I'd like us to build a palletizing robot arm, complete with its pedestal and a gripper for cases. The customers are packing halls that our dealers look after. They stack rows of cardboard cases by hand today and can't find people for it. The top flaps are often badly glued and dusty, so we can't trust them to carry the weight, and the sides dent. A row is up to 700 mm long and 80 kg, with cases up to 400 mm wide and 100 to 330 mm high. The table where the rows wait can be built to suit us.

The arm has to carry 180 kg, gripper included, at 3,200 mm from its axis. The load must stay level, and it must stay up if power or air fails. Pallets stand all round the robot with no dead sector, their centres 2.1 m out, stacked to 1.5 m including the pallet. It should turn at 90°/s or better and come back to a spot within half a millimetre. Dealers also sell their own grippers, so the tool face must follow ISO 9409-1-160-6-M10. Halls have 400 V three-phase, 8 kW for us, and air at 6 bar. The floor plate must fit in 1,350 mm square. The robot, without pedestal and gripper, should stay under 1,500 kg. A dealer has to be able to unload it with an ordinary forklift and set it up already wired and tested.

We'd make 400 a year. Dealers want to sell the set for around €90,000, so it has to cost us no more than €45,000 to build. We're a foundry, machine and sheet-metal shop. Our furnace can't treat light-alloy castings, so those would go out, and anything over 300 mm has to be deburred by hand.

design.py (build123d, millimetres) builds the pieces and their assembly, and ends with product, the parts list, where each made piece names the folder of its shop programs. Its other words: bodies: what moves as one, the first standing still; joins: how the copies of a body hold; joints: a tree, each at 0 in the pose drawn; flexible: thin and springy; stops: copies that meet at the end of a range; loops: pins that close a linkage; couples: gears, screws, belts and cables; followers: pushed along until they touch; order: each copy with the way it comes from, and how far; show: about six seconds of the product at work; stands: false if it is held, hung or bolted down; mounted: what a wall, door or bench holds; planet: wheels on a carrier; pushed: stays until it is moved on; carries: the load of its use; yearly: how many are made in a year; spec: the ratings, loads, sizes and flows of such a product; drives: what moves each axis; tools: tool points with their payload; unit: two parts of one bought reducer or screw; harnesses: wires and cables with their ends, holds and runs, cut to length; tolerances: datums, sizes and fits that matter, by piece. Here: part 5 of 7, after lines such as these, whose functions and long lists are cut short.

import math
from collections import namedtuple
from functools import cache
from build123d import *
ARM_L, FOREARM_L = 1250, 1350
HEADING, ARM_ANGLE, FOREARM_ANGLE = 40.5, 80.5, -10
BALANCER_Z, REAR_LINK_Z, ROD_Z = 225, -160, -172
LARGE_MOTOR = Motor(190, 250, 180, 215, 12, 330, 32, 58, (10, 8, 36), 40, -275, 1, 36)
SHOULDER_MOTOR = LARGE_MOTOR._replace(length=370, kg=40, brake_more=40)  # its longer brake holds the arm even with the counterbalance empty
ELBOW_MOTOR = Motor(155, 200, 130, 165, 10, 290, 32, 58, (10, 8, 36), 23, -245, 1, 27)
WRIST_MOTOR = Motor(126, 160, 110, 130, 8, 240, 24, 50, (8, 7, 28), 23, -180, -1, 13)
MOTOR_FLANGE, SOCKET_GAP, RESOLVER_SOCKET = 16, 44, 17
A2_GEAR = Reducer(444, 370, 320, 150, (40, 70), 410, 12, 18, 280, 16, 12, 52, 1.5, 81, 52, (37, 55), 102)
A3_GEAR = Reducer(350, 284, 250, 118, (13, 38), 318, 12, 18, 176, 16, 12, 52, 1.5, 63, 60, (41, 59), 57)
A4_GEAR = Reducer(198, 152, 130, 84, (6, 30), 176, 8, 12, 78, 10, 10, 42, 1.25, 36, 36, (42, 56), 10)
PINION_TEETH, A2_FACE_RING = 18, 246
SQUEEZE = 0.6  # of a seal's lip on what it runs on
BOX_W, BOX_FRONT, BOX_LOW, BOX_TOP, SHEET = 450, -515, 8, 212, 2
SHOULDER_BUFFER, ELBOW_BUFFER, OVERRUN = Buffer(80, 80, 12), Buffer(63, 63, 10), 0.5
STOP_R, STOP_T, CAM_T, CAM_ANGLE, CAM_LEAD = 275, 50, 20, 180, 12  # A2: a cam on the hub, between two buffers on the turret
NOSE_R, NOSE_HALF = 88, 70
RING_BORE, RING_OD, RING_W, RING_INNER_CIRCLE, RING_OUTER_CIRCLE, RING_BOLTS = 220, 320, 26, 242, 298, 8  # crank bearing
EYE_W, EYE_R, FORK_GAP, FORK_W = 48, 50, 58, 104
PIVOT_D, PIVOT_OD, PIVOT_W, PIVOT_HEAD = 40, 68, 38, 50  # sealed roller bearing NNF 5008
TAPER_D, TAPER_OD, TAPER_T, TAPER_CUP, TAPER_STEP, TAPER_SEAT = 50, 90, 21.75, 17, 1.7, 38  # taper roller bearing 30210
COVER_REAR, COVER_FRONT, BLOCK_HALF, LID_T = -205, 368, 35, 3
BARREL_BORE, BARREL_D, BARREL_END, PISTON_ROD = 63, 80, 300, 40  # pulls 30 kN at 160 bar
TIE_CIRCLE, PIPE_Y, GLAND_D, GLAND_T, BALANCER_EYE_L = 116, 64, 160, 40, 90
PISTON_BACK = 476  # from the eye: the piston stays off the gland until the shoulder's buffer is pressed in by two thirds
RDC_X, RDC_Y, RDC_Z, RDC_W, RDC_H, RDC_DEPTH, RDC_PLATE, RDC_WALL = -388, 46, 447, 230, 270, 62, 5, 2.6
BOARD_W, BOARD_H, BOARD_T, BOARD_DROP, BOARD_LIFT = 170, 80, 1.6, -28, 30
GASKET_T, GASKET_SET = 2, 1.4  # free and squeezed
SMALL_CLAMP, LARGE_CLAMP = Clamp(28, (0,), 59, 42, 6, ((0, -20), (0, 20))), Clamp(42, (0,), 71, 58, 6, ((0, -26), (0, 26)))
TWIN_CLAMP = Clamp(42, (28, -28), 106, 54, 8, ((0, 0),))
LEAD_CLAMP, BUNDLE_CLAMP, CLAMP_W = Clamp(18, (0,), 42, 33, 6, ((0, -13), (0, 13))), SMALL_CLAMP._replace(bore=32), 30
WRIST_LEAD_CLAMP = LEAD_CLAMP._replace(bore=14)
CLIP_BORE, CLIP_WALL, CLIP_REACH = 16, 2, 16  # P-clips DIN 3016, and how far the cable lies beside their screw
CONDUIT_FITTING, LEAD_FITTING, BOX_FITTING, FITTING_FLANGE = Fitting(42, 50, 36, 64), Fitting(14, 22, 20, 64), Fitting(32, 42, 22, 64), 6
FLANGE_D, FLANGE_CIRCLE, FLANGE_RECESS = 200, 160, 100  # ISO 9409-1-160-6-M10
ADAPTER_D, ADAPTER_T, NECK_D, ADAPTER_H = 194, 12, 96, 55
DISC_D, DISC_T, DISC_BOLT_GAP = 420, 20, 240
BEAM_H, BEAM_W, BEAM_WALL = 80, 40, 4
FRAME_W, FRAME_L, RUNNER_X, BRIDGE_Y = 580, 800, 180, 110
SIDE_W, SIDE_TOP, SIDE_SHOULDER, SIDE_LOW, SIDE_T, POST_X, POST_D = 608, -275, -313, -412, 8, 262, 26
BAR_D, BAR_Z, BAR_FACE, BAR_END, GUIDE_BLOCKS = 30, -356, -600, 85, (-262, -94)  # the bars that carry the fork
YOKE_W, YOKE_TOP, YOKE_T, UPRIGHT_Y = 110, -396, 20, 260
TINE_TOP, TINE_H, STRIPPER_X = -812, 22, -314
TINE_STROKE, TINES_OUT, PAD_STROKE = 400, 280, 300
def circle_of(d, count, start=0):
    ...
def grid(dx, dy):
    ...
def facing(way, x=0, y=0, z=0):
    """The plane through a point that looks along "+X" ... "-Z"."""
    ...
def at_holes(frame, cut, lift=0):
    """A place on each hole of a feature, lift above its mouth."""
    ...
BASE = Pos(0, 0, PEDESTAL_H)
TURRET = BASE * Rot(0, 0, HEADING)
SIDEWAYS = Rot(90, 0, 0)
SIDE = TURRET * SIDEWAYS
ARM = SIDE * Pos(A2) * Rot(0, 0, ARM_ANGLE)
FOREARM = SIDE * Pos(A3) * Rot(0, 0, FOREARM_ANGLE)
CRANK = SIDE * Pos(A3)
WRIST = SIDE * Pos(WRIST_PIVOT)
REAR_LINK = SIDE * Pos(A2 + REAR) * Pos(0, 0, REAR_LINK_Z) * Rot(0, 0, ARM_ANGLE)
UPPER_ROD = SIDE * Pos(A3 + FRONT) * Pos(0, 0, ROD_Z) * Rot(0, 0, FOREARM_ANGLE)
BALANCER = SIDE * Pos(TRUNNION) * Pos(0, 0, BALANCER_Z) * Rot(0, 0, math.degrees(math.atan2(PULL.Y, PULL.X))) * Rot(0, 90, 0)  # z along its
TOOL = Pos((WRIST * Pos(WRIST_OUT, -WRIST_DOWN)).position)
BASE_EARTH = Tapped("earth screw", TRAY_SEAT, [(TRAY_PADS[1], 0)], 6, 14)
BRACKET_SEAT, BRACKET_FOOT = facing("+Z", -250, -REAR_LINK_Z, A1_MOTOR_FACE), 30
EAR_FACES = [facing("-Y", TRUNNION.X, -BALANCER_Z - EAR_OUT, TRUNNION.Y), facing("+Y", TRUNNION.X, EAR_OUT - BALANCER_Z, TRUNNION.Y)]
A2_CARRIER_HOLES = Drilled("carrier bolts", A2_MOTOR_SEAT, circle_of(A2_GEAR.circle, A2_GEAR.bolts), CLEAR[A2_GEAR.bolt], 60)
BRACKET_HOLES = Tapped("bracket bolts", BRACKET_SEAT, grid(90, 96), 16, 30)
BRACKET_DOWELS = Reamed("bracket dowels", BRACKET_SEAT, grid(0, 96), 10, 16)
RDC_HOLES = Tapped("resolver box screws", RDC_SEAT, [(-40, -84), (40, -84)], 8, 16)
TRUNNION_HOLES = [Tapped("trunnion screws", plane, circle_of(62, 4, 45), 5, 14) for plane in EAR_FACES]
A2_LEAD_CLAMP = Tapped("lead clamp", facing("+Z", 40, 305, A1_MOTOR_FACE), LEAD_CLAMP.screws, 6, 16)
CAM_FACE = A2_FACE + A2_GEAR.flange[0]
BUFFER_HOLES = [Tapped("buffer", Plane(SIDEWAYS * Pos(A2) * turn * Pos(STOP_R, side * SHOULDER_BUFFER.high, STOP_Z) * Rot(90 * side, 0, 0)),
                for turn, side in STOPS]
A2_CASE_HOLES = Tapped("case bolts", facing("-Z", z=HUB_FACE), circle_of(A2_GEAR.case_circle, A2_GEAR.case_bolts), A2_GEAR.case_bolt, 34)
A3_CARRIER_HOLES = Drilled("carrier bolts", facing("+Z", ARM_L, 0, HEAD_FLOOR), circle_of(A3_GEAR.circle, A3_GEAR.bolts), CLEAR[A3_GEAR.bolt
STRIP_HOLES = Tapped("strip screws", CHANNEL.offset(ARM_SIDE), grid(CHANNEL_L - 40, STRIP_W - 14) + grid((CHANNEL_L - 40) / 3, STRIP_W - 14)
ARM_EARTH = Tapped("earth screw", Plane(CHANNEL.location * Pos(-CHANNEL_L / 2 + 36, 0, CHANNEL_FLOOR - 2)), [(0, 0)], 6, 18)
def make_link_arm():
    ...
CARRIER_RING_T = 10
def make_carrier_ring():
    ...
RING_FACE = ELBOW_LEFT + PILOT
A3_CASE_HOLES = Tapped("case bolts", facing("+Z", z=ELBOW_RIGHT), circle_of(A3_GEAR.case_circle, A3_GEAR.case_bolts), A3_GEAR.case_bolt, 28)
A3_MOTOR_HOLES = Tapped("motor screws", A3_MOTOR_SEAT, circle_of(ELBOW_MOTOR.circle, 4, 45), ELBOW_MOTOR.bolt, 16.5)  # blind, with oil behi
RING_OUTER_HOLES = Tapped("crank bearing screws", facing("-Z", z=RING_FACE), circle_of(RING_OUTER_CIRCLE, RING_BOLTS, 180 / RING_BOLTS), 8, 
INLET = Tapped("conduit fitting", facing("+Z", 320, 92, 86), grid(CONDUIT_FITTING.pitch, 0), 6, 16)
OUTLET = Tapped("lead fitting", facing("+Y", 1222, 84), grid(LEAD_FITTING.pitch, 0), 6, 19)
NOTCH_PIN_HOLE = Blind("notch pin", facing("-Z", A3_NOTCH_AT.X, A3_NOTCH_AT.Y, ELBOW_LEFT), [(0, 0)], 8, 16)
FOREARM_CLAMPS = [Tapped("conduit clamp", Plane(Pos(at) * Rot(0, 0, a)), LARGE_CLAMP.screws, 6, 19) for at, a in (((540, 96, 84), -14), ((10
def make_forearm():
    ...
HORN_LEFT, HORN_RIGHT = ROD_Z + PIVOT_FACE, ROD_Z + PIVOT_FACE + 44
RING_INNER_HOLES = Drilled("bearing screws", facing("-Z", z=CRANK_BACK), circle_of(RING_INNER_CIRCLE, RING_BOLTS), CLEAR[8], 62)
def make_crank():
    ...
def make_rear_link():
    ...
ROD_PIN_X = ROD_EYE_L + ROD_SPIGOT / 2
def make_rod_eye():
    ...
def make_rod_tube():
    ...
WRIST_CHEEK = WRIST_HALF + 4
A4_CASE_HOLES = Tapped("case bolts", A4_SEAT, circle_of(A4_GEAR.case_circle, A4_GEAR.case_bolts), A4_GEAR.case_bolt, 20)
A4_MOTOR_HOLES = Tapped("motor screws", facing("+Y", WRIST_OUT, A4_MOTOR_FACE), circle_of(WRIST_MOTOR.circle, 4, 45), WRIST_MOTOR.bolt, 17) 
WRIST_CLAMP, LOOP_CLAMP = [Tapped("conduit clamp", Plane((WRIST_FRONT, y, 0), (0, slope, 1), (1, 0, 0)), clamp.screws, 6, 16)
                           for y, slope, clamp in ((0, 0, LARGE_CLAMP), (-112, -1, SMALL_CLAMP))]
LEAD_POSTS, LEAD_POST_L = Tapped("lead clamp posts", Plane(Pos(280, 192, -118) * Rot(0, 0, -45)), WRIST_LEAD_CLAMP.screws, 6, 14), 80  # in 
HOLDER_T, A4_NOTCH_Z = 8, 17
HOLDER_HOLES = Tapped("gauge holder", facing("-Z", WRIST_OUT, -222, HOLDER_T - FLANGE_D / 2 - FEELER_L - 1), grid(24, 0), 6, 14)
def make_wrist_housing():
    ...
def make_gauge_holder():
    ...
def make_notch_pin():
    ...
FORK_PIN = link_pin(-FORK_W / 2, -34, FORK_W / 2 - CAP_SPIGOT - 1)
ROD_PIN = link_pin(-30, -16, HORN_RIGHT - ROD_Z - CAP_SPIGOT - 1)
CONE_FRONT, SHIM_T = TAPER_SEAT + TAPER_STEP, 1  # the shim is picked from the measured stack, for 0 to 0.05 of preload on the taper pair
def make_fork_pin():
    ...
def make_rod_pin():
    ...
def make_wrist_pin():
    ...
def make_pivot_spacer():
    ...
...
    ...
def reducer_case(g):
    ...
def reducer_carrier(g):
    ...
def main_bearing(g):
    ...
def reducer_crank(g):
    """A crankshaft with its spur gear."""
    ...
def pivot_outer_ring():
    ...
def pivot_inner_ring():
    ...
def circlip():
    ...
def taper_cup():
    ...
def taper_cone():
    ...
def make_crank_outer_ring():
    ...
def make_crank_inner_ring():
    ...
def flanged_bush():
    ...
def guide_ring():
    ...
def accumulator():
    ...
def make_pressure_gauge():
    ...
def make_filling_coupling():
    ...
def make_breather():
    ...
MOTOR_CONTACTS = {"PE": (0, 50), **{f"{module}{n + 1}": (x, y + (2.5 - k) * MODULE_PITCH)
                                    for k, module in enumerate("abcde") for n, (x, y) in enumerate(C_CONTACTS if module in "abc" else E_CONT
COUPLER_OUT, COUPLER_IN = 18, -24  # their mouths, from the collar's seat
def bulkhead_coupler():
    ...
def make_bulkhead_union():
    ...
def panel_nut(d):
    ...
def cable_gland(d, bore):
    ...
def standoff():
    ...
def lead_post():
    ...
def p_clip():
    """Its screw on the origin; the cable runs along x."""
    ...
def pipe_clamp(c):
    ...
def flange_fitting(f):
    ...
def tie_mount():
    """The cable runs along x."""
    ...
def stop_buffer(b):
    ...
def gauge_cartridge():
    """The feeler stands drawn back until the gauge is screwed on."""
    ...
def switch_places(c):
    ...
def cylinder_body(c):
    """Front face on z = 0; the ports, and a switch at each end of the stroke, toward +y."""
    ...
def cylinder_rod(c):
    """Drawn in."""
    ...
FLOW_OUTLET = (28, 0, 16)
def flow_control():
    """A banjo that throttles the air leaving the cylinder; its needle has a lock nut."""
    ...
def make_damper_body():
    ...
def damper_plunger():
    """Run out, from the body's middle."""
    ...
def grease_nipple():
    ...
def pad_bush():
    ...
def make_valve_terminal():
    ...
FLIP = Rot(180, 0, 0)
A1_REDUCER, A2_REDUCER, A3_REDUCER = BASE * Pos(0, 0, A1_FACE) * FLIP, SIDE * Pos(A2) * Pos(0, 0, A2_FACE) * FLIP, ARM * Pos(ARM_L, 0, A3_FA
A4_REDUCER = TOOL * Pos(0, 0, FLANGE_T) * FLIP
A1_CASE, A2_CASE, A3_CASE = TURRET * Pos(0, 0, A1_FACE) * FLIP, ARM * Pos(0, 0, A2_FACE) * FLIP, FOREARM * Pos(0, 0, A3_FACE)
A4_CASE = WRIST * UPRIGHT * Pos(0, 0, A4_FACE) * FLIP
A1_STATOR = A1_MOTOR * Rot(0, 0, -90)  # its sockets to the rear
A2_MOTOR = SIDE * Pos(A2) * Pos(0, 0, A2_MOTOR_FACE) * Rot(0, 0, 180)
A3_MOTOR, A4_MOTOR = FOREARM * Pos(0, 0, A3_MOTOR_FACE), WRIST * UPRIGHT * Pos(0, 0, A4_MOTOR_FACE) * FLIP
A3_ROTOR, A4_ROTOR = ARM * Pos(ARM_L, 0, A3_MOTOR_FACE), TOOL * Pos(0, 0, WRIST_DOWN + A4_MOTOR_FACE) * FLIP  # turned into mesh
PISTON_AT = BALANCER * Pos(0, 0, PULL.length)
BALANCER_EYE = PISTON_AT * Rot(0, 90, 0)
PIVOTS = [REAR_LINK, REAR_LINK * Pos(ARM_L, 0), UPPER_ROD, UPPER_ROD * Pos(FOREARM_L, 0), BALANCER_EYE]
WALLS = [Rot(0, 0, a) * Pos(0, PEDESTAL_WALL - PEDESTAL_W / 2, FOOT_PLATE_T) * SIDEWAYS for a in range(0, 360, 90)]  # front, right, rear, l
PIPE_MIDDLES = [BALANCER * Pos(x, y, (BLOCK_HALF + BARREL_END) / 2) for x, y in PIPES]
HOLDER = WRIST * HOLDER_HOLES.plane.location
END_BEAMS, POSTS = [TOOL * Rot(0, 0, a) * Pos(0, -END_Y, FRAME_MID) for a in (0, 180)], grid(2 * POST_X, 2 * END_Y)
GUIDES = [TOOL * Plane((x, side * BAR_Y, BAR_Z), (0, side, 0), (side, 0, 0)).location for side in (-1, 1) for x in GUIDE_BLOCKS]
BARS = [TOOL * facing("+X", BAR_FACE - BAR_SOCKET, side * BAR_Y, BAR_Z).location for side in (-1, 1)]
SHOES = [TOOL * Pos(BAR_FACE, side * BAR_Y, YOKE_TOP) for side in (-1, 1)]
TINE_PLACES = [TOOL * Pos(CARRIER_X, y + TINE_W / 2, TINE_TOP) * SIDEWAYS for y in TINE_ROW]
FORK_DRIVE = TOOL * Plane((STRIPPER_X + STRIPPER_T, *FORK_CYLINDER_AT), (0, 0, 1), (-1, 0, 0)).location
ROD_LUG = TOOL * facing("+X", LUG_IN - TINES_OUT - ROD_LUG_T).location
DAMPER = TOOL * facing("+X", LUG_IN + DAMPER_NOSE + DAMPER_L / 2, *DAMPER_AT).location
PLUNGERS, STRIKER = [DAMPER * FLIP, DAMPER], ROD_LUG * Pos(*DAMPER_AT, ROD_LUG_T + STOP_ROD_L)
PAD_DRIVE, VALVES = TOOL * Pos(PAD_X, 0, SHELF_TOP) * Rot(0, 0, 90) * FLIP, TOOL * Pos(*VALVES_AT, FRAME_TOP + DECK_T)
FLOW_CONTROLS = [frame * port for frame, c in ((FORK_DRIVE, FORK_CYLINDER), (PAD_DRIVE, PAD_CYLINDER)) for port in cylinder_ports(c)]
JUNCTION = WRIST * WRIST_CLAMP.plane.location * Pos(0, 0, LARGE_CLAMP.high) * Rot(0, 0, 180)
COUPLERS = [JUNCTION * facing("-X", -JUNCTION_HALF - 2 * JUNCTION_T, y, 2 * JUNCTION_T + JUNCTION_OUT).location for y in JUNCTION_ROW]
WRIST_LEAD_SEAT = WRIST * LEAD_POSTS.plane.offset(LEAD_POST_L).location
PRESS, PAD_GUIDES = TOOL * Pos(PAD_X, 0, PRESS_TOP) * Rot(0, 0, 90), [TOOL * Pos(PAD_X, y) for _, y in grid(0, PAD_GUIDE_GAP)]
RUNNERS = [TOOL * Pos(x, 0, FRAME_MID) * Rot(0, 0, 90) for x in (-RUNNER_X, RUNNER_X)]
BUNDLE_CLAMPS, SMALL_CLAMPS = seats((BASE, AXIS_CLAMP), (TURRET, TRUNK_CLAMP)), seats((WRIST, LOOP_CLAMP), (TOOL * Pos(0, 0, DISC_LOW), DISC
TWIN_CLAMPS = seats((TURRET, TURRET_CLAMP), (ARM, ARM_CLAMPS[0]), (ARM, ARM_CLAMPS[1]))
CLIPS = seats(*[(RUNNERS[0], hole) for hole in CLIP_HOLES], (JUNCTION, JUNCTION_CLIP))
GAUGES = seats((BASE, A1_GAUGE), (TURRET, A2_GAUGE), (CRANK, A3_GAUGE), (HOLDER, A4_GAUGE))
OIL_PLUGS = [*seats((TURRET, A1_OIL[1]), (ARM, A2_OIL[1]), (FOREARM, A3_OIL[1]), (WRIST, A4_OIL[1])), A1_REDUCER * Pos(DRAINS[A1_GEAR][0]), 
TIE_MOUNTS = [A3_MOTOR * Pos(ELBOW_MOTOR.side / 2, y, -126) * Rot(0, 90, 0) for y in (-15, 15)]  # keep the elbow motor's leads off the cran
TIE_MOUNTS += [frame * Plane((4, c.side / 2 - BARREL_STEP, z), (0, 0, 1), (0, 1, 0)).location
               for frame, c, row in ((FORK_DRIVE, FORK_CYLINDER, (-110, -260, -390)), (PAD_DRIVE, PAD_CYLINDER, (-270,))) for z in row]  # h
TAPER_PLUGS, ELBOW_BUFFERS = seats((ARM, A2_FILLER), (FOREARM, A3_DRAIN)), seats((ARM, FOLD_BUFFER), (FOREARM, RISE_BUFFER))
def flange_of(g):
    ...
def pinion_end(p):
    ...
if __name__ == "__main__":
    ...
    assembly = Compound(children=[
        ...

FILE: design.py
        *[at * cap_screw(16, 55) for at in at_holes(TURRET, BRACKET_HOLES, BRACKET_FOOT)],  # Bracket bolt
        at_holes(TURRET, BRACKET_DOWELS, -15)[0] * dowel(BRACKET_DOWELS.d, 40),  # Bracket dowel-1
        at_holes(TURRET, BRACKET_DOWELS)[1] * Rot(0, 0, 90) * flat_sided_dowel(BRACKET_DOWELS.d, 15, 25),  # Flat-sided dowel-1
        # ---- resolver box
        RDC * make_resolver_plate(),  # Resolver plate-1
        *[at * cap_screw(8, 16) for at in at_holes(TURRET, RDC_HOLES, RDC_PLATE)],  # Resolver plate screw
        RDC * Pos(0, 0, RDC_PLATE) * make_hood_gasket(),  # Hood gasket-1
        RDC * Pos(0, 0, RDC_PLATE + GASKET_SET) * make_resolver_hood(),  # Resolver hood-1
        *[at * button_screw(4, 8) for at in at_holes(RDC, RESOLVER_PLATE_CUTS[0], RDC_WALL + GASKET_SET)],  # Hood screw
        *[at * standoff() for at in at_holes(RDC, RESOLVER_PLATE_CUTS[1])],  # Board standoff
        RDC * Pos(0, BOARD_DROP, RDC_PLATE + BOARD_LIFT) * make_resolver_board(),  # Resolver board-1
        *[at * cap_screw(3, 8) for at in at_holes(RDC, RESOLVER_PLATE_CUTS[1], BOARD_LIFT + BOARD_T)],  # Board screw
        *[RDC * Pos(x, GLAND_Y) * FLIP * cable_gland(16, 5.4) for x in BOARD_PLUGS],  # Box gland
        *[RDC * Pos(x, GLAND_Y, RDC_PLATE) * panel_nut(16) for x in BOARD_PLUGS],  # Gland nut
        # ---- A2 and the link arm
        A2_CASE * reducer_case(A2_GEAR),  # A2 reducer case-1
        A2_REDUCER * reducer_carrier(A2_GEAR),  # A2 reducer carrier-1
        *[A2_CASE * Pos(0, 0, z) * main_bearing(A2_GEAR) for z in reducer_inside(A2_GEAR)[3]],  # A2 main bearing
        A2_CASE * Pos(0, 0, -reducer_inside(A2_GEAR)[0]) * FLIP * lip_seal(A2_GEAR.carrier, reducer_inside(A2_GEAR)[1], 8),  # A2 output seal-1
        *[A2_REDUCER * at * reducer_crank(A2_GEAR) for at in crank_places(A2_GEAR)],  # A2 crankshaft
        A2_CASE * Pos(0, 0, -case_seal_depth(A2_GEAR)) * o_ring(A2_GEAR.body - 5, 3),  # A2 case O-ring-1
        A2_REDUCER * Pos(0, 0, -1.2) * o_ring(A2_FACE_RING, 3),  # A2 face O-ring-1
        *[at * cap_screw(16, 80) for at in at_holes(TURRET, A2_CARRIER_HOLES)],  # A2 carrier bolt
        *[at * cap_screw(12, 60) for k, at in enumerate(at_holes(ARM, A2_CASE_HOLES, flange_of(A2_GEAR))) if k not in CAM_BOLTS],  # A2 case bolt
        ARM * Pos(0, 0, CAM_FACE - CAM_T) * Rot(0, 0, CAM_ANGLE) * make_stop_cam(),  # Stop cam-1
        *[at * cap_screw(12, 80) for k, at in enumerate(at_holes(ARM, A2_CASE_HOLES, flange_of(A2_GEAR) + CAM_T)) if k in CAM_BOLTS],  # Stop cam bolt
        ARM * make_link_arm(),  # Link arm-1
        *[at * cap_screw(6, 12) for at in at_holes(ARM, ARM_EARTH, LUG_T)],  # Arm earth screw
        ARM * STRIP_HOLES.plane.location * make_channel_strip(),  # Channel strip-1
        *[at * button_screw(5, 12) for at in at_holes(ARM, STRIP_HOLES, SHEET)],  # Strip screw
        # ---- counterbalance
        BALANCER * make_trunnion_block(),  # Trunnion block-1
        *[BALANCER * plane.location * flanged_bush() for plane in BLOCK_SIDES],  # Trunnion bush
        *[TURRET * plane.location * make_trunnion_pin() for plane in EAR_FACES],  # Trunnion pin
        *[at * cap_screw(5, 12) for holes in TRUNNION_HOLES for at in at_holes(TURRET, holes, 3)],  # Trunnion screw
        BALANCER * make_barrel(),  # Barrel-1
        BALANCER * make_gland(),  # Gland-1
        BALANCER * Pos(0, 0, BARREL_END - 8) * o_ring(BARREL_BORE - 5, 3),  # Gland O-ring-1
        BALANCER * Pos(0, 0, ROD_SEAL_BACK) * FLIP * lip_seal(PISTON_ROD, 50, 8),  # Rod seal-1
        BALANCER * Pos(0, 0, ROD_BUSH_Z) * ring(PISTON_ROD + 0.08, 44.08, 0, 20),  # Rod bush-1
        BALANCER * Pos(0, 0, WIPER_Z) * lip_seal(PISTON_ROD, 50, 7),  # Rod wiper-1
        *[at * make_oil_pipe() for at in PIPE_MIDDLES],  # Oil pipe
        *[at * Pos(0, 0, side * (PIPE_HALF - PIPE_RING)) * o_ring(12.5, 2) for at in PIPE_MIDDLES for side in (-1, 1)],  # Pipe O-ring
        *[BALANCER * Pos(x, y, GLAND_END + 14) * ring(0, 12, -350, 0) for x, y in CYLINDER_TIES],  # Cylinder tie rod
        *[BALANCER * Pos(x, y, GLAND_END) * nut(12) for x, y in CYLINDER_TIES],  # Tie rod nut
        *[at * accumulator() for at in at_holes(BALANCER, ACCUMULATOR_PORTS)],  # Accumulator
        at_holes(BALANCER, SERVICE_PORTS)[1] * make_pressure_gauge(),  # Pressure gauge-1
        at_holes(BALANCER, SERVICE_PORTS)[0] * make_filling_coupling(),  # Filling coupling-1
        BALANCER * GLAND_PORTS[0].plane.location * screw_plug(10, 8),  # Gland plug-1
        BALANCER * GLAND_PORTS[1].plane.location * screw_plug(10, 8),  # Bursting plug-1
        BALANCER * BREATHER_PORT.plane.location * make_breather(),  # Breather-1
        BALANCER * Pos(0, 0, BLOCK_HALF) * make_front_cover(),  # Front cover-1
        BALANCER * Pos(0, 0, COVER_REAR) * make_rear_cover(),  # Rear cover-1
        BALANCER * Pos(0, 0, COVER_FRONT) * make_front_lid(),  # Front lid-1
        BALANCER * Pos(0, 0, COVER_REAR - LID_T) * make_rear_lid(),  # Rear lid-1
        *[BALANCER * Pos(x, y, COVER_FRONT + LID_T + 6.5) * ring(0, 6, -592, 0) for x, y in COVER_TIES],  # Cover tie rod
        *[BALANCER * Pos(p) * end * dome_nut() for end in (Pos(0, 0, COVER_FRONT + LID_T), Pos(0, 0, COVER_REAR - LID_T) * FLIP) for p in COVER_TIES],  # Cover nut
        PISTON_AT * make_piston_rod(),  # Piston rod-1
        PISTON_AT * Pos(0, 0, -PISTON_BACK) * ring(BARREL_BORE - 10, BARREL_BORE + 2 * SQUEEZE, 16.2, 23.8),  # Piston seal-1
        *[PISTON_AT * Pos(0, 0, z - PISTON_BACK) * guide_ring() for z in GUIDE_RINGS],  # Piston guide ring
        PISTON_AT * Pos(0, 0, 30 - BALANCER_EYE_L) * ring(0, 24, -60, 0),  # Eye stud-1
        BALANCER_EYE * make_balancer_eye(),  # Balancer eye-1
        # ---- A3 and the forearm
        A3_CASE * reducer_case(A3_GEAR),  # A3 reducer case-1
        A3_REDUCER * reducer_carrier(A3_GEAR),  # A3 reducer carrier-1
        *[A3_CASE * Pos(0, 0, z) * main_bearing(A3_GEAR) for z in reducer_inside(A3_GEAR)[3]],  # A3 main bearing
        A3_CASE * Pos(0, 0, -reducer_inside(A3_GEAR)[0]) * FLIP * lip_seal(A3_GEAR.carrier, reducer_inside(A3_GEAR)[1], 8),  # A3 output seal-1
        *[A3_REDUCER * at * reducer_crank(A3_GEAR) for at in crank_places(A3_GEAR)],  # A3 crankshaft
        A3_CASE * Pos(0, 0, -case_seal_depth(A3_GEAR)) * o_ring(A3_GEAR.body - 5, 3),  # A3 case O-ring-1
        ARM * A3_CARRIER_HOLES.plane.location * make_carrier_ring(),  # Carrier ring-1
        *[at * cap_screw(16, 80) for at in at_holes(ARM, A3_CARRIER_HOLES, CARRIER_RING_T)],  # A3 carrier bolt
        *[at * cap_screw(12, 50) for at in at_holes(FOREARM, A3_CASE_HOLES, flange_of(A3_GEAR))],  # A3 case bolt
        FOREARM * make_forearm(),  # Forearm-1
        A3_MOTOR * motor_housing(ELBOW_MOTOR),  # Elbow motor housing-1
        A3_MOTOR * motor_stator(ELBOW_MOTOR),  # Elbow motor stator-1
        A3_MOTOR * motor_brake(ELBOW_MOTOR),  # Elbow motor brake-1
        A3_MOTOR * motor_resolver(ELBOW_MOTOR),  # Elbow motor resolver-1
        A3_MOTOR * motor_seal(ELBOW_MOTOR),  # Elbow motor seal-1
        A3_ROTOR * motor_rotor(ELBOW_MOTOR),  # Elbow motor rotor-1
        A3_MOTOR * Pos(0, 0, -0.7) * o_ring(ELBOW_MOTOR.pilot + 5, 2),  # Elbow motor O-ring-1
        *[at * cap_screw(10, 30) for at in at_holes(FOREARM, A3_MOTOR_HOLES, MOTOR_FLANGE)],  # Elbow motor screw
        # ---- levelling linkage
        FOREARM * Pos(0, 0, RING_FACE) * FLIP * make_crank_outer_ring(),  # Crank bearing outer ring-1
        CRANK * Pos(0, 0, RING_FACE) * FLIP * make_crank_inner_ring(),  # Crank bearing inner ring-1
        *[at * cap_screw(8, 30) for at in at_holes(FOREARM, RING_OUTER_HOLES, RING_W - 9)],  # Outer ring screw
        *[at * cap_screw(8, 70) for at in at_holes(CRANK, RING_INNER_HOLES)],  # Crank screw
        CRANK * make_crank(),  # Crank-1
        REAR_LINK * make_rear_link(),  # Rear link-1
        UPPER_ROD * make_rod_tube(),  # Rod tube-1
        *[at * make_rod_eye() for at in (UPPER_ROD, UPPER_ROD * Pos(FOREARM_L, 0) * Rot(0, 0, 180))],  # Rod eye
        *[UPPER_ROD * Pos(x, 0) * ring(5, 8, -22.5, 22.5) for x in (ROD_PIN_X, FOREARM_L - ROD_PIN_X)],  # Rod cross pin
        *[at * pivot_outer_ring() for at in PIVOTS],  # Pivot bearing outer ring
        *[at * pivot_inner_ring() for at in PIVOTS],  # Pivot bearing inner ring
        *[at * Pos(0, 0, PIVOT_W / 2) * circlip() for at in PIVOTS],  # Pivot circlip
        *[at * make_pivot_spacer() for at in PIVOTS],  # Pivot spacer
        *[PIVOTS[k] * make_fork_pin() for k in (0, 1, 4)],  # Fork pin
        *[at * make_rod_pin() for at in PIVOTS[2:4]],  # Rod pin
        *[at * Pos(0, 0, z) * make_pivot_cap() for at, z in zip(PIVOTS, (FORK_W / 2, FORK_W / 2, HORN_RIGHT - ROD_Z))],  # Pivot cap
        PIVOTS[3] * Pos(0, 0, HORN_RIGHT - ROD_Z) * make_pivot_nut(),  # Pivot nut-1
        *[at * Pos(0, 0, pin.inside[1][1]) * FLIP * cap_screw(12, 90) for at, pin in zip(PIVOTS, (FORK_PIN, FORK_PIN, ROD_PIN, ROD_PIN, FORK_PIN))],  # Pivot screw
        # ---- wrist and A4
        *[WRIST * side * Pos(0, 0, TAPER_SEAT) * taper_cup() for side in (Pos(), FLIP)],  # Wrist bearing cup
        *[WRIST * side * Pos(0, 0, TAPER_SEAT) * taper_cone() for side in (Pos(), FLIP)],  # Wrist bearing cone
        *[WRIST * side * Pos(0, 0, NOSE_HALF - 1) * FLIP * lip_seal(60, TAPER_OD, 8) for side in (Pos(), FLIP)],  # Wrist seal
        WRIST * make_wrist_pin(),  # Wrist pin-1
        WRIST * make_wrist_spacer(),  # Wrist spacer-1
        WRIST * make_cone_spacer(),  # Cone spacer-1
        WRIST * Pos(0, 0, -CONE_FRONT) * ring(TAPER_D + 0.1, 62, 0, SHIM_T),  # Wrist shim-1
        WRIST * Pos(0, 0, WRIST_CHEEK) * make_wrist_cap(),  # Wrist cap-1
        WRIST * Pos(0, 0, WRIST_CHEEK + 1) * cap_screw(16, 40),  # Wrist cap screw-1
        WRIST * make_wrist_housing(),  # Wrist housing-1
        A4_CASE * reducer_case(A4_GEAR),  # A4 reducer case-1
        A4_REDUCER * reducer_carrier(A4_GEAR),  # A4 reducer carrier-1
        *[A4_CASE * Pos(0, 0, z) * main_bearing(A4_GEAR) for z in reducer_inside(A4_GEAR)[3]],  # A4 main bearing
        A4_CASE * Pos(0, 0, -reducer_inside(A4_GEAR)[0]) * FLIP * lip_seal(A4_GEAR.carrier, reducer_inside(A4_GEAR)[1], 8),  # A4 output seal-1
        *[A4_REDUCER * at * reducer_crank(A4_GEAR) for at in crank_places(A4_GEAR)],  # A4 crankshaft
        A4_CASE * Pos(0, 0, -case_seal_depth(A4_GEAR)) * o_ring(A4_GEAR.body - 5, 3),  # A4 case O-ring-1
        *[at * cap_screw(8, 30) for at in at_holes(WRIST, A4_CASE_HOLES, flange_of(A4_GEAR) - 9)],  # A4 case bolt
        A4_MOTOR * motor_housing(WRIST_MOTOR),  # Wrist motor housing-1
        A4_MOTOR * motor_stator(WRIST_MOTOR),  # Wrist motor stator-1
        A4_MOTOR * motor_brake(WRIST_MOTOR),  # Wrist motor brake-1
        A4_MOTOR * motor_resolver(WRIST_MOTOR),  # Wrist motor resolver-1
        A4_MOTOR * motor_seal(WRIST_MOTOR),  # Wrist motor seal-1
        A4_ROTOR * motor_rotor(WRIST_MOTOR),  # Wrist motor rotor-1
        A4_MOTOR * Pos(0, 0, -0.7) * o_ring(WRIST_MOTOR.pilot + 5, 2),  # Wrist motor O-ring-1
        *[A4_MOTOR * Pos(x, y, -MOTOR_FLANGE) * FLIP * cap_screw(8, 30) for x, y in A4_MOTOR_HOLES.points],  # Wrist motor screw
        A4_ROTOR * shaft_key(WRIST_MOTOR),  # Wrist shaft key-1
        A4_ROTOR * Pos(0, 0, WRIST_PINION.seat) * make_wrist_pinion(),  # Wrist pinion-1
        A4_ROTOR * Pos(0, 0, pinion_end(WRIST_PINION)) * cap_screw(8, 55),  # Wrist pinion screw-1
        TOOL * make_tool_flange(),  # Tool flange-1
        *[at * cap_screw(10, 30) for at in at_holes(TOOL, FLANGE_BOLT_HOLES)],  # A4 carrier bolt
        # ---- gripper
        TOOL * make_tool_adapter(),  # Tool adapter-1
        *[at * cap_screw(10, 30) for at in at_holes(TOOL, ADAPTER_HOLES)],  # Tool screw
        TOOL * Pos(FLANGE_CIRCLE / 2, 0) * FLIP * flat_sided_dowel(FLANGE_DOWEL.d, 10, 6),  # Tool dowel-1
        TOOL * Pos(0, 0, DISC_LOW) * make_gripper_disc(),  # Gripper disc-1
        *[at * ring(13, 24, 0, 2.5) for at in [*at_holes(TOOL, NECK_HOLES, DISC_T), *[TOOL * Pos(x, y, -ADAPTER_H) for x, y in DISC_BOLTS]]],  # Disc washer
        *[at * cap_screw(12, 50) for at in at_holes(TOOL, NECK_HOLES, DISC_T + 2.5)],  # Neck screw
        *[at * dowel(NECK_DOWELS.d, 30) for at in at_holes(TOOL, NECK_DOWELS, -15)],  # Neck dowel
        *[TOOL * Pos(0, y, DISC_LOW - BEAM_W / 2) * make_bridge() for y in (-BRIDGE_Y, BRIDGE_Y)],  # Bridge
        RUNNERS[0] * make_clip_runner(),  # Clip runner-1
        RUNNERS[1] * make_runner(),  # Runner-1
        *[at * make_end_beam() for at in END_BEAMS],  # End beam
        *[at * Rot(0, a, 0) * Pos(PLUG_X, PLUG_Y) * make_post_block() for at in END_BEAMS for a in (0, 180)],  # Post block
        *[at * button_screw(5, 16) for end_beam in END_BEAMS for at in at_holes(end_beam, PLUG_SCREWS)],  # Post block screw
        TOOL * Pos(0, 0, FRAME_TOP) * make_valve_deck(),  # Valve deck-1
        *[TOOL * Pos(x, y, DISC_LOW - BEAM_WALL - BACKING_T) * make_backing_plate() for x, y in DISC_BOLTS],  # Backing plate
        *[TOOL * Pos(x, y, 2.5 - ADAPTER_H) * cap_screw(12, 55) for x, y in DISC_BOLTS],  # Disc bolt
        *[TOOL * Pos(x, y, DISC_LOW - BEAM_WALL - BACKING_T) * FLIP * lock_nut(12) for x, y in DISC_BOLTS],  # Disc nut
        TOOL * Rot(0, 0, 180) * Pos(0, SIDE_Y) * SIDEWAYS * make_front_side_plate(),  # Front side plate-1
        TOOL * Pos(0, SIDE_Y) * SIDEWAYS * make_rear_side_plate(),  # Rear side plate-1
        *[TOOL * Pos(x, y, SIDE_TOP) * make_long_post() for x, y in POSTS],  # Long post
        *[TOOL * Pos(x, y, FRAME_TOP) * cap_screw(12, 190) for x, y in POSTS],  # Long post bolt
        *[TOOL * Pos(x, y, SIDE_TOP - SIDE_T) * FLIP * lock_nut(12) for x, y in POSTS],  # Post nut
        TOOL * facing("+X", STRIPPER_X).location * make_stripper(),  # Stripper-1
        *[at * make_guide_block() for at in GUIDES],  # Guide block
        *[at * ring(BAR_D + 0.04, BUSH_D + 0.05, -BUSH_L / 2, BUSH_L / 2) for at in GUIDES],  # Guide bush
        *[at * GREASE_HOLE.plane.location * grease_nipple() for at in GUIDES],  # Grease nipple
        *[at * cap_screw(8, 70) for block in GUIDES for at in at_holes(block, GUIDE_HOLES)],  # Guide block screw
        *[at * FLIP * lock_nut(8) for block, tab in zip(GUIDES, (STRIPPER_T, 0) * 2) for at in at_holes(block, GUIDE_HOLES, 8 - GUIDE_T - SIDE_T - tab)],  # Guide block nut
        *[at * make_guide_bar() for at in BARS],  # Guide bar
        *[at * Pos(0, 0, GUIDE_BAR_L) * ring(13.5, 44, 0, 4) for at in BARS],  # Bar washer
        *[at * Pos(0, 0, GUIDE_BAR_L + 4) * cap_screw(12, 25) for at in BARS],  # Bar end screw
        *[at * make_bar_shoe() for at in SHOES],  # Bar shoe
        *[at * Pos(0, 0, BAR_SOCKET - SHOE_T) * FLIP * cap_screw(12, 30) for at in BARS],  # Bar screw
        *[at * ring(10.5, 20, 0, 2) for shoe in SHOES for at in at_holes(shoe, SHOE_HOLES, YOKE_T)],  # Shoe washer
        *[at * cap_screw(10, 40) for shoe in SHOES for at in at_holes(shoe, SHOE_HOLES, YOKE_T + 2)],  # Shoe screw
        TOOL * Pos(BAR_FACE, 0, YOKE_TOP - YOKE_T) * make_yoke(),  # Yoke-1
        ROD_LUG * make_rod_lug(),  # Rod lug-1
        *[ROD_LUG * Pos(x, y, ROD_LUG_T) * make_stop_rod() for x, y in STOP_RODS],  # Stop rod
        STRIKER * make_striker(),  # Striker-1
        *[ROD_LUG * Pos(p) * end * cap_screw(8, 30) for end in (FLIP, Pos(0, 0, ROD_LUG_T + STOP_ROD_L + STRIKER_T)) for p in STOP_RODS],  # Stop rod screw
        *[TOOL * Pos(CARRIER_X, y, YOKE_TOP - YOKE_T - FORK_UPRIGHT.length / 2) * Rot(0, 90, 0) * make_fork_upright() for y in (-UPRIGHT_Y, UPRIGHT_Y)],  # Fork upright
        TOOL * Pos(CARRIER_X, 0, TINE_TOP + BEAM_W / 2) * Rot(0, 0, 90) * make_tine_rail(),  # Tine rail-1
        *[at * make_tine() for at in TINE_PLACES],  # Tine
        TOOL * Pos(CARRIER_X, 0, TINE_TOP + BEAM_WALL) * Rot(0, 0, 90) * make_rail_strip(),  # Rail strip-1

        *[at * cap_screw(8, 25) for tine in TINE_PLACES for at in at_holes(tine, TINE_HOLES, BEAM_WALL + RAIL_STRIP_T)],  # Tine screw
        FORK_DRIVE * cylinder_body(FORK_CYLINDER),  # Fork cylinder body-1
        FORK_DRIVE * Pos(0, 0, TINES_OUT) * cylinder_rod(FORK_CYLINDER),  # Fork cylinder rod-1
        TOOL * facing("+X", STRIPPER_X - THRUST_T).location * make_thrust_plate(),  # Thrust plate-1
        *[FORK_DRIVE * Pos(x, y, STRIPPER_T + THRUST_T) * cap_screw(8, 25) for x, y in grid(FORK_CYLINDER.holes, FORK_CYLINDER.holes)],  # Fork cylinder screw
        *[ROD_LUG * Pos(*FORK_CYLINDER_AT, z) * thin_nut(16, 8) for z in (ROD_LUG_T, -8)],  # Fork rod nut
        DAMPER * make_damper_body(),  # Shock absorber body-1
        *[at * damper_plunger() for at in PLUNGERS],  # Shock absorber plunger
        *[TOOL * facing(side, x, *DAMPER_AT).location * thin_nut(DAMPER_D, 8, 26) for side, x in (("+X", STRIPPER_X + STRIPPER_T), ("-X", STRIPPER_X - THRUST_T))],  # Shock absorber nut
        *[at * flow_control() for at in FLOW_CONTROLS],  # Flow control
        PAD_DRIVE * cylinder_body(PAD_CYLINDER),  # Pad cylinder body-1
        PAD_DRIVE * cylinder_rod(PAD_CYLINDER),  # Pad cylinder rod-1
        *[PAD_DRIVE * Pos(x, y, STRIPPER_T) * cap_screw(8, 20) for x, y in grid(PAD_CYLINDER.holes, PAD_CYLINDER.holes)],  # Pad cylinder screw
        *[PRESS * Pos(0, 0, z) * thin_nut(16, 8) for z in (0, -PRESS_T - 8)],  # Pad rod nut
        PRESS * Pos(0, 0, -PRESS_T) * make_press_bar(),  # Press bar-1
        PRESS * Pos(0, 0, -PRESS_T - PAD_T) * make_hold_down_pad(),  # Hold-down pad-1
        *[at * Pos(0, 0, PRESS_TOP) * make_pad_guide() for at in PAD_GUIDES],  # Pad guide
        *[at * Pos(0, 0, PRESS_TOP - PRESS_T) * FLIP * sunk_screw(10, 40) for at in PAD_GUIDES],  # Pad guide screw
        *[at * Pos(0, 0, SHELF_TOP) * pad_bush() for at in PAD_GUIDES],  # Pad bush
        *[at * Pos(x, y, SHELF_TOP + 8) * cap_screw(5, 25) for at in PAD_GUIDES for x, y in PAD_BUSH_SCREWS],  # Pad bush screw
        *[at * Pos(x, y, SHELF_TOP - STRIPPER_T) * FLIP * lock_nut(5) for at in PAD_GUIDES for x, y in PAD_BUSH_SCREWS],  # Pad bush nut
        VALVES * make_valve_terminal(),  # Valve terminal-1
        *[VALVES * Pos(x, y, 8) * cap_screw(6, 25) for x, y in grid(0, 84)],  # Valve screw
        *[VALVES * Pos(x, y, -DECK_T) * FLIP * lock_nut(6) for x, y in grid(0, 84)],  # Valve nut
        # ---- cable clamps and small fittings
        *[at * pipe_clamp(BUNDLE_CLAMP) for at in BUNDLE_CLAMPS],  # Bundle clamp
        *[at * Pos(x, y, BUNDLE_CLAMP.high) * cap_screw(6, 55) for at in BUNDLE_CLAMPS for x, y in BUNDLE_CLAMP.screws],  # Bundle clamp screw
        *[at * pipe_clamp(SMALL_CLAMP) for at in SMALL_CLAMPS],  # Small clamp
        *[at * Pos(x, y, SMALL_CLAMP.high) * cap_screw(6, 55) for at in SMALL_CLAMPS for x, y in SMALL_CLAMP.screws],  # Small clamp screw
        *[at * pipe_clamp(TWIN_CLAMP) for at in TWIN_CLAMPS],  # Twin clamp
        *[at * Pos(0, 0, TWIN_CLAMP.high) * cap_screw(8, 70) for at in TWIN_CLAMPS],  # Twin clamp screw
        WRIST * WRIST_CLAMP.plane.location * pipe_clamp(LARGE_CLAMP),  # Large clamp-1
        *[at * cap_screw(6, 75) for at in at_holes(WRIST, WRIST_CLAMP, LARGE_CLAMP.high + JUNCTION_T)],  # Large clamp screw
        JUNCTION * make_junction_bracket(),  # Junction bracket-1
        *[at * bulkhead_coupler() for at in COUPLERS[:2]],  # Bulkhead coupler
        *[at * Pos(0, 0, -JUNCTION_T) * FLIP * panel_nut(16) for at in COUPLERS[:2]],  # Coupler nut
        COUPLERS[2] * make_bulkhead_union(),  # Bulkhead union-1
        COUPLERS[2] * Pos(0, 0, -JUNCTION_T) * FLIP * panel_nut(20),  # Union nut-1
        *[at * p_clip() for at in CLIPS],  # P-clip
        *[at * Pos(0, 0, CLIP_WALL) * button_screw(4, 6) for at in CLIPS],  # P-clip screw
        *[at * lead_post() for at in at_holes(WRIST, LEAD_POSTS)],  # Lead post
        WRIST_LEAD_SEAT * pipe_clamp(WRIST_LEAD_CLAMP),  # Wrist lead clamp-1
        *[at * cap_screw(6, 45) for at in at_holes(WRIST, LEAD_POSTS, LEAD_POST_L + WRIST_LEAD_CLAMP.high)],  # Wrist lead clamp screw
        *[FOREARM * clamp.plane.location * pipe_clamp(LARGE_CLAMP) for clamp in FOREARM_CLAMPS],  # Forearm clamp
        *[at * cap_screw(6, 70) for clamp in FOREARM_CLAMPS for at in at_holes(FOREARM, clamp, LARGE_CLAMP.high)],  # Forearm clamp screw
        TURRET * A2_LEAD_CLAMP.plane.location * pipe_clamp(LEAD_CLAMP),  # Lead clamp-1
        *[at * cap_screw(6, 45) for at in at_holes(TURRET, A2_LEAD_CLAMP, LEAD_CLAMP.high)],  # Lead clamp screw
        FOREARM * INLET.plane.location * flange_fitting(CONDUIT_FITTING),  # Conduit fitting-1
        FOREARM * OUTLET.plane.location * flange_fitting(LEAD_FITTING),  # Lead fitting-1
        *[at * cap_screw(6, 16) for holes in (INLET, OUTLET) for at in at_holes(FOREARM, holes, FITTING_FLANGE)],  # Fitting screw
        WALLS[0] * FRONT_CLAMP.plane.location * pipe_clamp(LARGE_CLAMP),  # Pedestal clamp-1
        *[at * cap_screw(6, 70) for at in at_holes(WALLS[0], FRONT_CLAMP, LARGE_CLAMP.high)],  # Pedestal clamp screw
        *[at * tie_mount() for at in TIE_MOUNTS],  # Tie mount
        *[at * screw_plug(14, 12) for at in OIL_PLUGS],  # Oil plug
        *[at * taper_plug() for at in TAPER_PLUGS],  # Taper plug
        *[TURRET * hole.plane.location * stop_buffer(SHOULDER_BUFFER) for hole in BUFFER_HOLES],  # Stop buffer
        *[at * stop_buffer(ELBOW_BUFFER) for at in ELBOW_BUFFERS],  # Elbow buffer
        *[at * gauge_cartridge() for at in GAUGES],  # Gauge cartridge
        FOREARM * NOTCH_PIN_HOLE.plane.location * make_notch_pin(),  # Notch pin-1
        HOLDER * make_gauge_holder(),  # Gauge holder-1
        *[at * sunk_screw(6, 20) for at in at_holes(WRIST, HOLDER_HOLES, HOLDER_T)],  # Gauge holder screw
    ])

# ================================================================ the product
def made(folder, material, finish):
    return {"folder": folder, "material": material, "finish": finish}


def bought(name, material, finish, grams, threads=()):
    return {"bought": name, "material": material, "finish": finish, "grams": grams, "threads": list(threads)}


def copies(*pieces):
    return [f"{piece}-{k + 1}" for piece in pieces for k in range(COUNT.get(piece, 1))]


def point(frame, x=0, y=0, z=0):
    return [round(v, 3) for v in (frame * Pos(x, y, z)).position]


def way(frame, x=0, y=0, z=0):
    return [round(v, 6) for v in ((frame * Pos(x, y, z)).position - frame.position).normalized()]


def joint(name, on, moves, frame, kind="hinge", **more):
    """About, or along, the frame's z."""
    return {"name": name, "type": kind, "on": on, "moves": moves, "at": point(frame), "axis": way(frame, z=1), **more}


def put(names, direction, travel=120):
    """A step of assembly, from one direction or along several straight moves; a piece's name stands for all of its copies."""
    names = [names] if isinstance(names, str) else names
    way_in = {"path": direction} if isinstance(direction[0], list) else {"from": direction, "travel": travel}
    return {"put": [c for n in names for c in ([n] if n[0] == "@" or n.rpartition("-")[2].isdigit() else copies(n))], **way_in}


def group(name, first, steps, direction, travel=120):
    """Built on a bench, then fitted."""
    return [{"group": name, "steps": [{"put": put(first, UP)["put"]}, *steps]}, put("@" + name, direction, travel)]


def back(direction):
    return [-v for v in direction]


def reducer_steps(axis, body_way, direction, more=()):
    parts = [f"{axis} {part}" for part in ("reducer case", "reducer carrier", "main bearing", "output seal", *["crankshaft"] * (axis != "A1"))]
    return group(f"{axis} reducer", parts, [put(f"{axis} case O-ring", body_way), *more], direction, 200)


def motor_steps(axis, motor, k, frame, key, fittings, more=()):
    parts = [f"{motor} {part}-{k}" for part in ("housing", "stator", "brake", "resolver", "seal", "rotor")]
    return group(f"{axis} motor", parts, [put(f"{motor} O-ring-{k}", way(frame, z=1)), put(key, way(frame, x=1), 30), *[put(n, way(frame, z=1)) for n in fittings], *more], way(frame, z=-1), 400)


def end_fittings(k):
    return [put(f"{name}-{k + 1}", way(places[k], z=1), 40) for name, places in (("Taper plug", TAPER_PLUGS), ("Elbow buffer", ELBOW_BUFFERS))]


def eye_steps(k, side):
    return [put([f"Pivot bearing outer ring-{k}", f"Pivot bearing inner ring-{k}"], side), put(f"Pivot circlip-{k}", side)]


UP, DOWN, RIGHT, LEFT = [0, 0, 1], [0, 0, -1], way(SIDE, z=1), way(SIDE, z=-1)
AHEAD, NEAR, FAR, PLUS_X, PULL_WAY = way(SIDE, x=1), [0, -1, 0], [0, 1, 0], [1, 0, 0], way(BALANCER, z=1)
ELBOW_BEND = ARM_ANGLE - FOREARM_ANGLE
A1_TURNED = HEADING - 90  # the base's front is +y
WALL_NAMES = ["Pedestal front-1", "Pedestal wall-1", "Pedestal rear-1", "Pedestal wall-2"]
# axis, its reducer, the body and frame of the carrier, motor's body and frame, pinion, crankshaft turns for one turn of the axis
SPUR_STAGES = [("A2", A2_GEAR, "turret", A2_REDUCER, "turret", A2_MOTOR, "Arm pinion-1", A2_GEAR.pins),
               ("A3", A3_GEAR, "link arm", A3_REDUCER, "forearm", A3_MOTOR, "Arm pinion-2", -A3_GEAR.pins),
               ("A4", A4_GEAR, "flange", A4_REDUCER, "wrist", A4_MOTOR, "Wrist pinion-1", A4_GEAR.pins)]
COUNT = {"Pedestal wall": 2, "Hatch screw": 6, "Base bolt": 8, "Drum cover": 2, "Drum end": 2, "Drum washer": 8, "Drum screw": 8, "Tray end": 2, "Tray screw": 4,
         "Earth bar screw": 2, "Earth bar nut": 2, "Box fitting screw": 2, "Box fitting nut": 2, "Box screw": 7, "Roof screw": 6, "Socket screw": 8, "Round socket": 6,
         "Socket cap": 5, "Air coupling": 2, "Panel nut": 8, "Earth nut": 2, "A1 main bearing": 2, "A1 carrier bolt": 16, "A1 case bolt": 11, "Dog bolt": 5,
         "Sleeve screw": 3, 
         "Main motor screw": 8, "Shaft key": 3, "Arm pinion": 2, "Arm pinion screw": 2, "Pocket plate": 2, "Fork pocket": 2, "Pocket washer": 4,
         "Pocket bolt": 4, "Bracket bolt": 4, "Resolver plate screw": 2, "Hood screw": 6, "Board standoff": 4, "Board screw": 4, "Box gland": 5,
         "Gland nut": 5, "A2 main bearing": 2, "A2 crankshaft": 3, "A2 carrier bolt": 12, "A2 case bolt": 9, "Stop cam bolt": 9, "Strip screw": 8, "Trunnion bush": 2,
         "Trunnion pin": 2, "Trunnion screw": 8, "Oil pipe": 2, "Pipe O-ring": 4, "Cylinder tie rod": 4, "Tie rod nut": 4, "Accumulator": 2, "Cover tie rod": 4,
         "Cover nut": 8, "Piston guide ring": 2, "A3 main bearing": 2, "A3 crankshaft": 3, "A3 carrier bolt": 12, "A3 case bolt": 18, "Elbow motor screw": 4,
         "Outer ring screw": 8, "Crank screw": 8, "Rod eye": 2, "Rod cross pin": 2, "Pivot bearing outer ring": 5, "Pivot bearing inner ring": 5, "Pivot circlip": 5,
         "Pivot spacer": 5, "Fork pin": 3, "Rod pin": 2, "Pivot cap": 3, "Pivot screw": 5, "Wrist bearing cup": 2, "Wrist bearing cone": 2, "Wrist seal": 2,
         "A4 main bearing": 2, "A4 crankshaft": 3, "A4 case bolt": 12, "Wrist motor screw": 4, "A4 carrier bolt": 10, "Tool screw": 6, "Neck screw": 6, "Neck dowel": 2,
         "Bridge": 2, "End beam": 2, "Post block": 4, "Post block screw": 8, "Disc bolt": 4, "Disc nut": 4, "Long post": 4, "Long post bolt": 4,
         "Post nut": 4, "Guide block": 4, "Guide bush": 4, "Guide block screw": 16, "Guide block nut": 16, "Guide bar": 2, "Bar washer": 2, "Bar end screw": 2,
         "Bar shoe": 2, "Bar screw": 2, "Shoe washer": 8, "Shoe screw": 8, "Fork upright": 2, "Tine": 6, "Tine screw": 12, "Fork cylinder screw": 4, "Fork rod nut": 2,
         "Pad cylinder screw": 4, "Pad rod nut": 2, "Pad guide": 2, "Pad guide screw": 2, "Pad bush": 2, "Pad bush screw": 8, "Pad bush nut": 8, "Valve screw": 2,
         "Valve nut": 2, "Bundle clamp": 2, "Bundle clamp screw": 4, "Small clamp": 2, "Small clamp screw": 4, "Twin clamp": 3, "Twin clamp screw": 3,
         "Large clamp screw": 2, "Forearm clamp": 2, "Forearm clamp screw": 4, "Lead clamp screw": 2, "Fitting screw": 4, "Pedestal clamp screw": 2, "Tie mount": 6,
         "Oil plug": 6, "Taper plug": 2, "Stop buffer": 2, "Elbow buffer": 2, "Gauge cartridge": 4, "Gauge holder screw": 2, "Disc washer": 10, "Backing plate": 4,
         "Grease nipple": 4, "Stop rod": 2, "Stop rod screw": 4, "Shock absorber plunger": 2, "Shock absorber nut": 2, "Flow control": 4, "Bulkhead coupler": 2,
         "Coupler nut": 2, "P-clip": 6, "P-clip screw": 6, "Lead post": 2, "Wrist lead clamp screw": 2}

# ---------------------------------------------------------------- wiring
# The cabinet (drives, contactors and the two-channel stop circuit) is left out; a stop takes away the 400 V and the brakes' 24 V.
#   400 V from its four drives                     motor socket -> loose single cores to the motors of A1 to A3, and a screened cable to A4
#       22, 22, 16, 7 A at rated torque; 55, 55, 40, 21 A for under a second
#   24 V from its brake outputs, 1 to 2 A          two further cores to each motor; the brakes close without current
#   24 V, 0.4 A, and RS-422                        data socket -> resolver board -> screened twisted pairs to each resolver and winding sensor
#   24 V, 1 A, fieldbus, and air at 6 bar          round socket and air coupling -> second conduit -> junction on the wrist -> tool loop -> valve terminal -> cylinders and switches
#   protective earth, 16 mm2                       to the pedestal, and to the panel's stud -> earth bar -> base, link arm and each motor with its casting
MOTORS = [("Main motor housing-1", A1_STATOR, LARGE_MOTOR, 6, 22), ("Shoulder motor housing-1", A2_MOTOR, SHOULDER_MOTOR, 6, 22),  # mm2, A at rated torque
          ("Elbow motor housing-1", A3_MOTOR, ELBOW_MOTOR, 4, 16), ("Wrist motor housing-1", A4_MOTOR, WRIST_MOTOR, 1, 7)]
CORE_COLOURS = ["white", "brown", "green", "yellow", "grey", "pink", "blue", "red"]
# The 6-pole servo power insert runs 1, 2, PE, 4, 5, 6, with its third contact leading and bonded to the shell; size M40 is marked U, V, PE, +, -, W.
MOTOR_PINS = {"U": "1", "V": "2", "PE": "3", "BRAKE+": "4", "BRAKE-": "5", "W": "6"}
TOOL_LINES = [("supply", "M12 4"), ("bus", "M12 5"), ("air", "fitting")]  # A-coded and B-coded


def end(on, by, frame, at, out, **more):
    return {"on": on, "by": by, "at": point(frame, *at), "out": way(frame, *out), **more}


def clamped(copy, seat, clamp, k=0):
    return {"by": copy, "at": point(seat, 0, clamp.ways[k], clamp.high / 2), "along": way(seat, x=1)}


def hold(frame, at, along, **by):
    return {**by, "at": point(frame, *at), "along": way(frame, *along)}


def run(start, length, finish, frame=None, *points, cover=None):
    via = [start, length, *[point(frame, *p) for p in points], finish]
    return {"via": via, "cover": cover} if cover else via


def signal_cable(start, finish, nets):
    return {"kind": "4x2x0.14 screened twisted-pair robot cable", "d": 5.2, "from": start, "to": finish,
            "cores": [[net, str(k + 1), str(k + 1), CORE_COLOURS[k], 0.4] for k, net in enumerate(nets)]}


def motor_cores(axis):
    """Net, contact of the motor socket, pin of the motor, mm2, colour and amps."""
    size, amps = MOTORS[axis - 1][3:]
    contacts = [f"{'abcd'[axis - 1]}{n}" for n in (1, 2, 3)] + (["d4", "d5"] if axis == 4 else [f"e{axis}", f"e{axis + 3}"])
    cores = [("U", size, "black", amps), ("V", size, "brown", amps), ("W", size, "grey", amps), ("BRAKE+", 0.75, "red", 1 + (axis == 2)), ("BRAKE-", 0.75, "blue", 1 + (axis == 2))]
    return [(f"A{axis} {net}", contact, MOTOR_PINS[net], *rest) for contact, (net, *rest) in zip(contacts, cores)]


def clipped(k):
    return hold(CLIPS[k], (0, CLIP_REACH, CLIP_BORE / 2 + CLIP_WALL), (1, 0, 0), by=f"P-clip-{k + 1}")


def tied(k, high=10.5):
    return hold(TIE_MOUNTS[k], (0, 0, high), (1, 0, 0), tie=f"Tie mount-{k + 1}")


def junction_ends(mouth):
    return {f"junction {name}": end(copy, by, at, (0, 0, mouth), (0, 0, mouth))
            for (name, by), copy, at in zip(TOOL_LINES, copies("Bulkhead coupler", "Bulkhead union"), COUPLERS)}


def tool_cables(supply, bus, air, finish, pins=(1, 2, 3, 4, 2, 4)):
    """From three ends and their pins, to M12 plugs with the pin order of a fieldbus node."""
    cores = [("NODE 24V", 1, "brown", 1), ("VALVE 24V", 2, "white", 1), ("NODE 0V", 3, "blue", 1), ("VALVE 0V", 4, "black", 1), ("BUS A", 2, "green", 0.1), ("BUS B", 4, "red", 0.1)]
    cores = [[net, str(first), str(second), *rest] for first, (net, second, *rest) in zip(pins, cores)]
    return [{"kind": "4x0.75 robot cable", "from": supply, "to": f"{finish} supply", "cores": cores[:4]},
            {"kind": "2x0.34 screened robot cable", "from": bus, "to": f"{finish} bus", "cores": cores[4:]},
            {"kind": "PU hose 10x7", "d": 10, "from": air, "to": f"{finish} air"}]


def cylinder_lines(name, frame, c, k, holds, runs):
    """From valve k a hose to each flow control of a cylinder, and the lead of each of its switches; M8 plugs to IEC 61076-2-104 have the pins 1, 3 and 4."""
    ends, cables = {}, []
    for n, (side, inward, switch) in enumerate(zip(("front", "rear"), (-1, 1), switch_places(c)), 2 * k):
        ends |= {f"{side} valve": end("Valve terminal-1", "fitting", VALVES, (15 * inward, 30 * k - 15, 72), (0, 0, 1)),
                 f"{side} port": end(f"Flow control-{n + 1}", "fitting", FLOW_CONTROLS[n], FLOW_OUTLET, (1, 0, 0)),
                 f"{side} input": end("Valve terminal-1", "M8 3", VALVES, (15 - 30 * k + 7.5 * inward, 34, 30), (0, 1, 0), keyed="a numbered sleeve"),
                 f"{side} switch": end(f"{name} cylinder body-1", "lead", frame * Pos(switch), (0, 2, 14 * inward), (0, 0, inward))}
        cables += [{"kind": "PU hose 8x6", "d": 8, "from": f"{side} valve", "to": f"{side} port"},
                   {"kind": "3x0.14 robot cable", "from": f"{side} input", "to": f"{side} switch",
                    "cores": [["NODE 24V", "1", "1", "brown", 0.1], ["NODE 0V", "3", "3", "blue", 0.1], [f"{name} {side}".upper(), "4", "4", "black", 0.1]]}]
    return {"name": f"{name} lines", "ends": ends, "holds": holds, "runs": runs, "cables": cables}


CABLE_SET = {
    "name": "Cable set", "after": "Gauge cartridge-4",
    "ends": {
        "motors": end("Motor socket-1", "ferrule", PANEL, (*MOTOR_SOCKET, -8), (0, 0, -1), pins={name: point(PANEL * Pos(MOTOR_SOCKET), x, y, -8) for name, (x, y) in MOTOR_CONTACTS.items()}),
        "data": end("Data socket-1", "ferrule", PANEL, (*DATA_SOCKET, -8), (0, 0, -1), row=UP, pitch=6.7),
        "bus": end("Round socket-1", "ferrule", PANEL, (*BUS_SOCKET, -16), (0, 0, -1), pins={str(k + 1): point(PANEL * Pos(BUS_SOCKET), x, y, -16) for k, (x, y) in enumerate(circle_of(10, 6))}),
        "earth": end("Earth stud-1", "ring M8", PANEL, (*EARTH_STUD, -SHEET), (-0.2, 1, 0), row=FAR),
        "bar": end("Earth bar-1", "ferrule", TRAY * Pos(EARTH_BAR), (0, -6, 16), (0, -1, 0), row=PLUS_X, pitch=9),
        "base earth": end("Base earth screw-1", "ring M6", at_holes(BASE, BASE_EARTH, SHEET)[0], (0, 0, 0), (-1, 0.6, 0), row=NEAR),
        "arm earth": end("Arm earth screw-1", "ring M6", ARM * ARM_EARTH.plane.location, (0, 0, 0), (-1, 0.4, 0.5), row=RIGHT),
        "air": end("Air coupling-1", "fitting", PANEL, (*AIR_INLETS[0], -18), (0, 0, -1)),
        **{f"J{k}": {"board": "Resolver board-1", "ref": f"J{k}", "fitted_in_place": True, "keyed": "a gland of its own, in line"} for k in range(1, 6)},
        **{f"{name}{k + 1}": end(housing, plug, frame, socket, (0, 0, m.socket_way))
           for k, (housing, frame, m, *_) in enumerate(MOTORS) for name, plug, socket in zip(("power", "resolver"), (f"M{m.socket} 6", f"M{RESOLVER_SOCKET} 8"), motor_sockets(m))},
        **junction_ends(COUPLER_IN)},
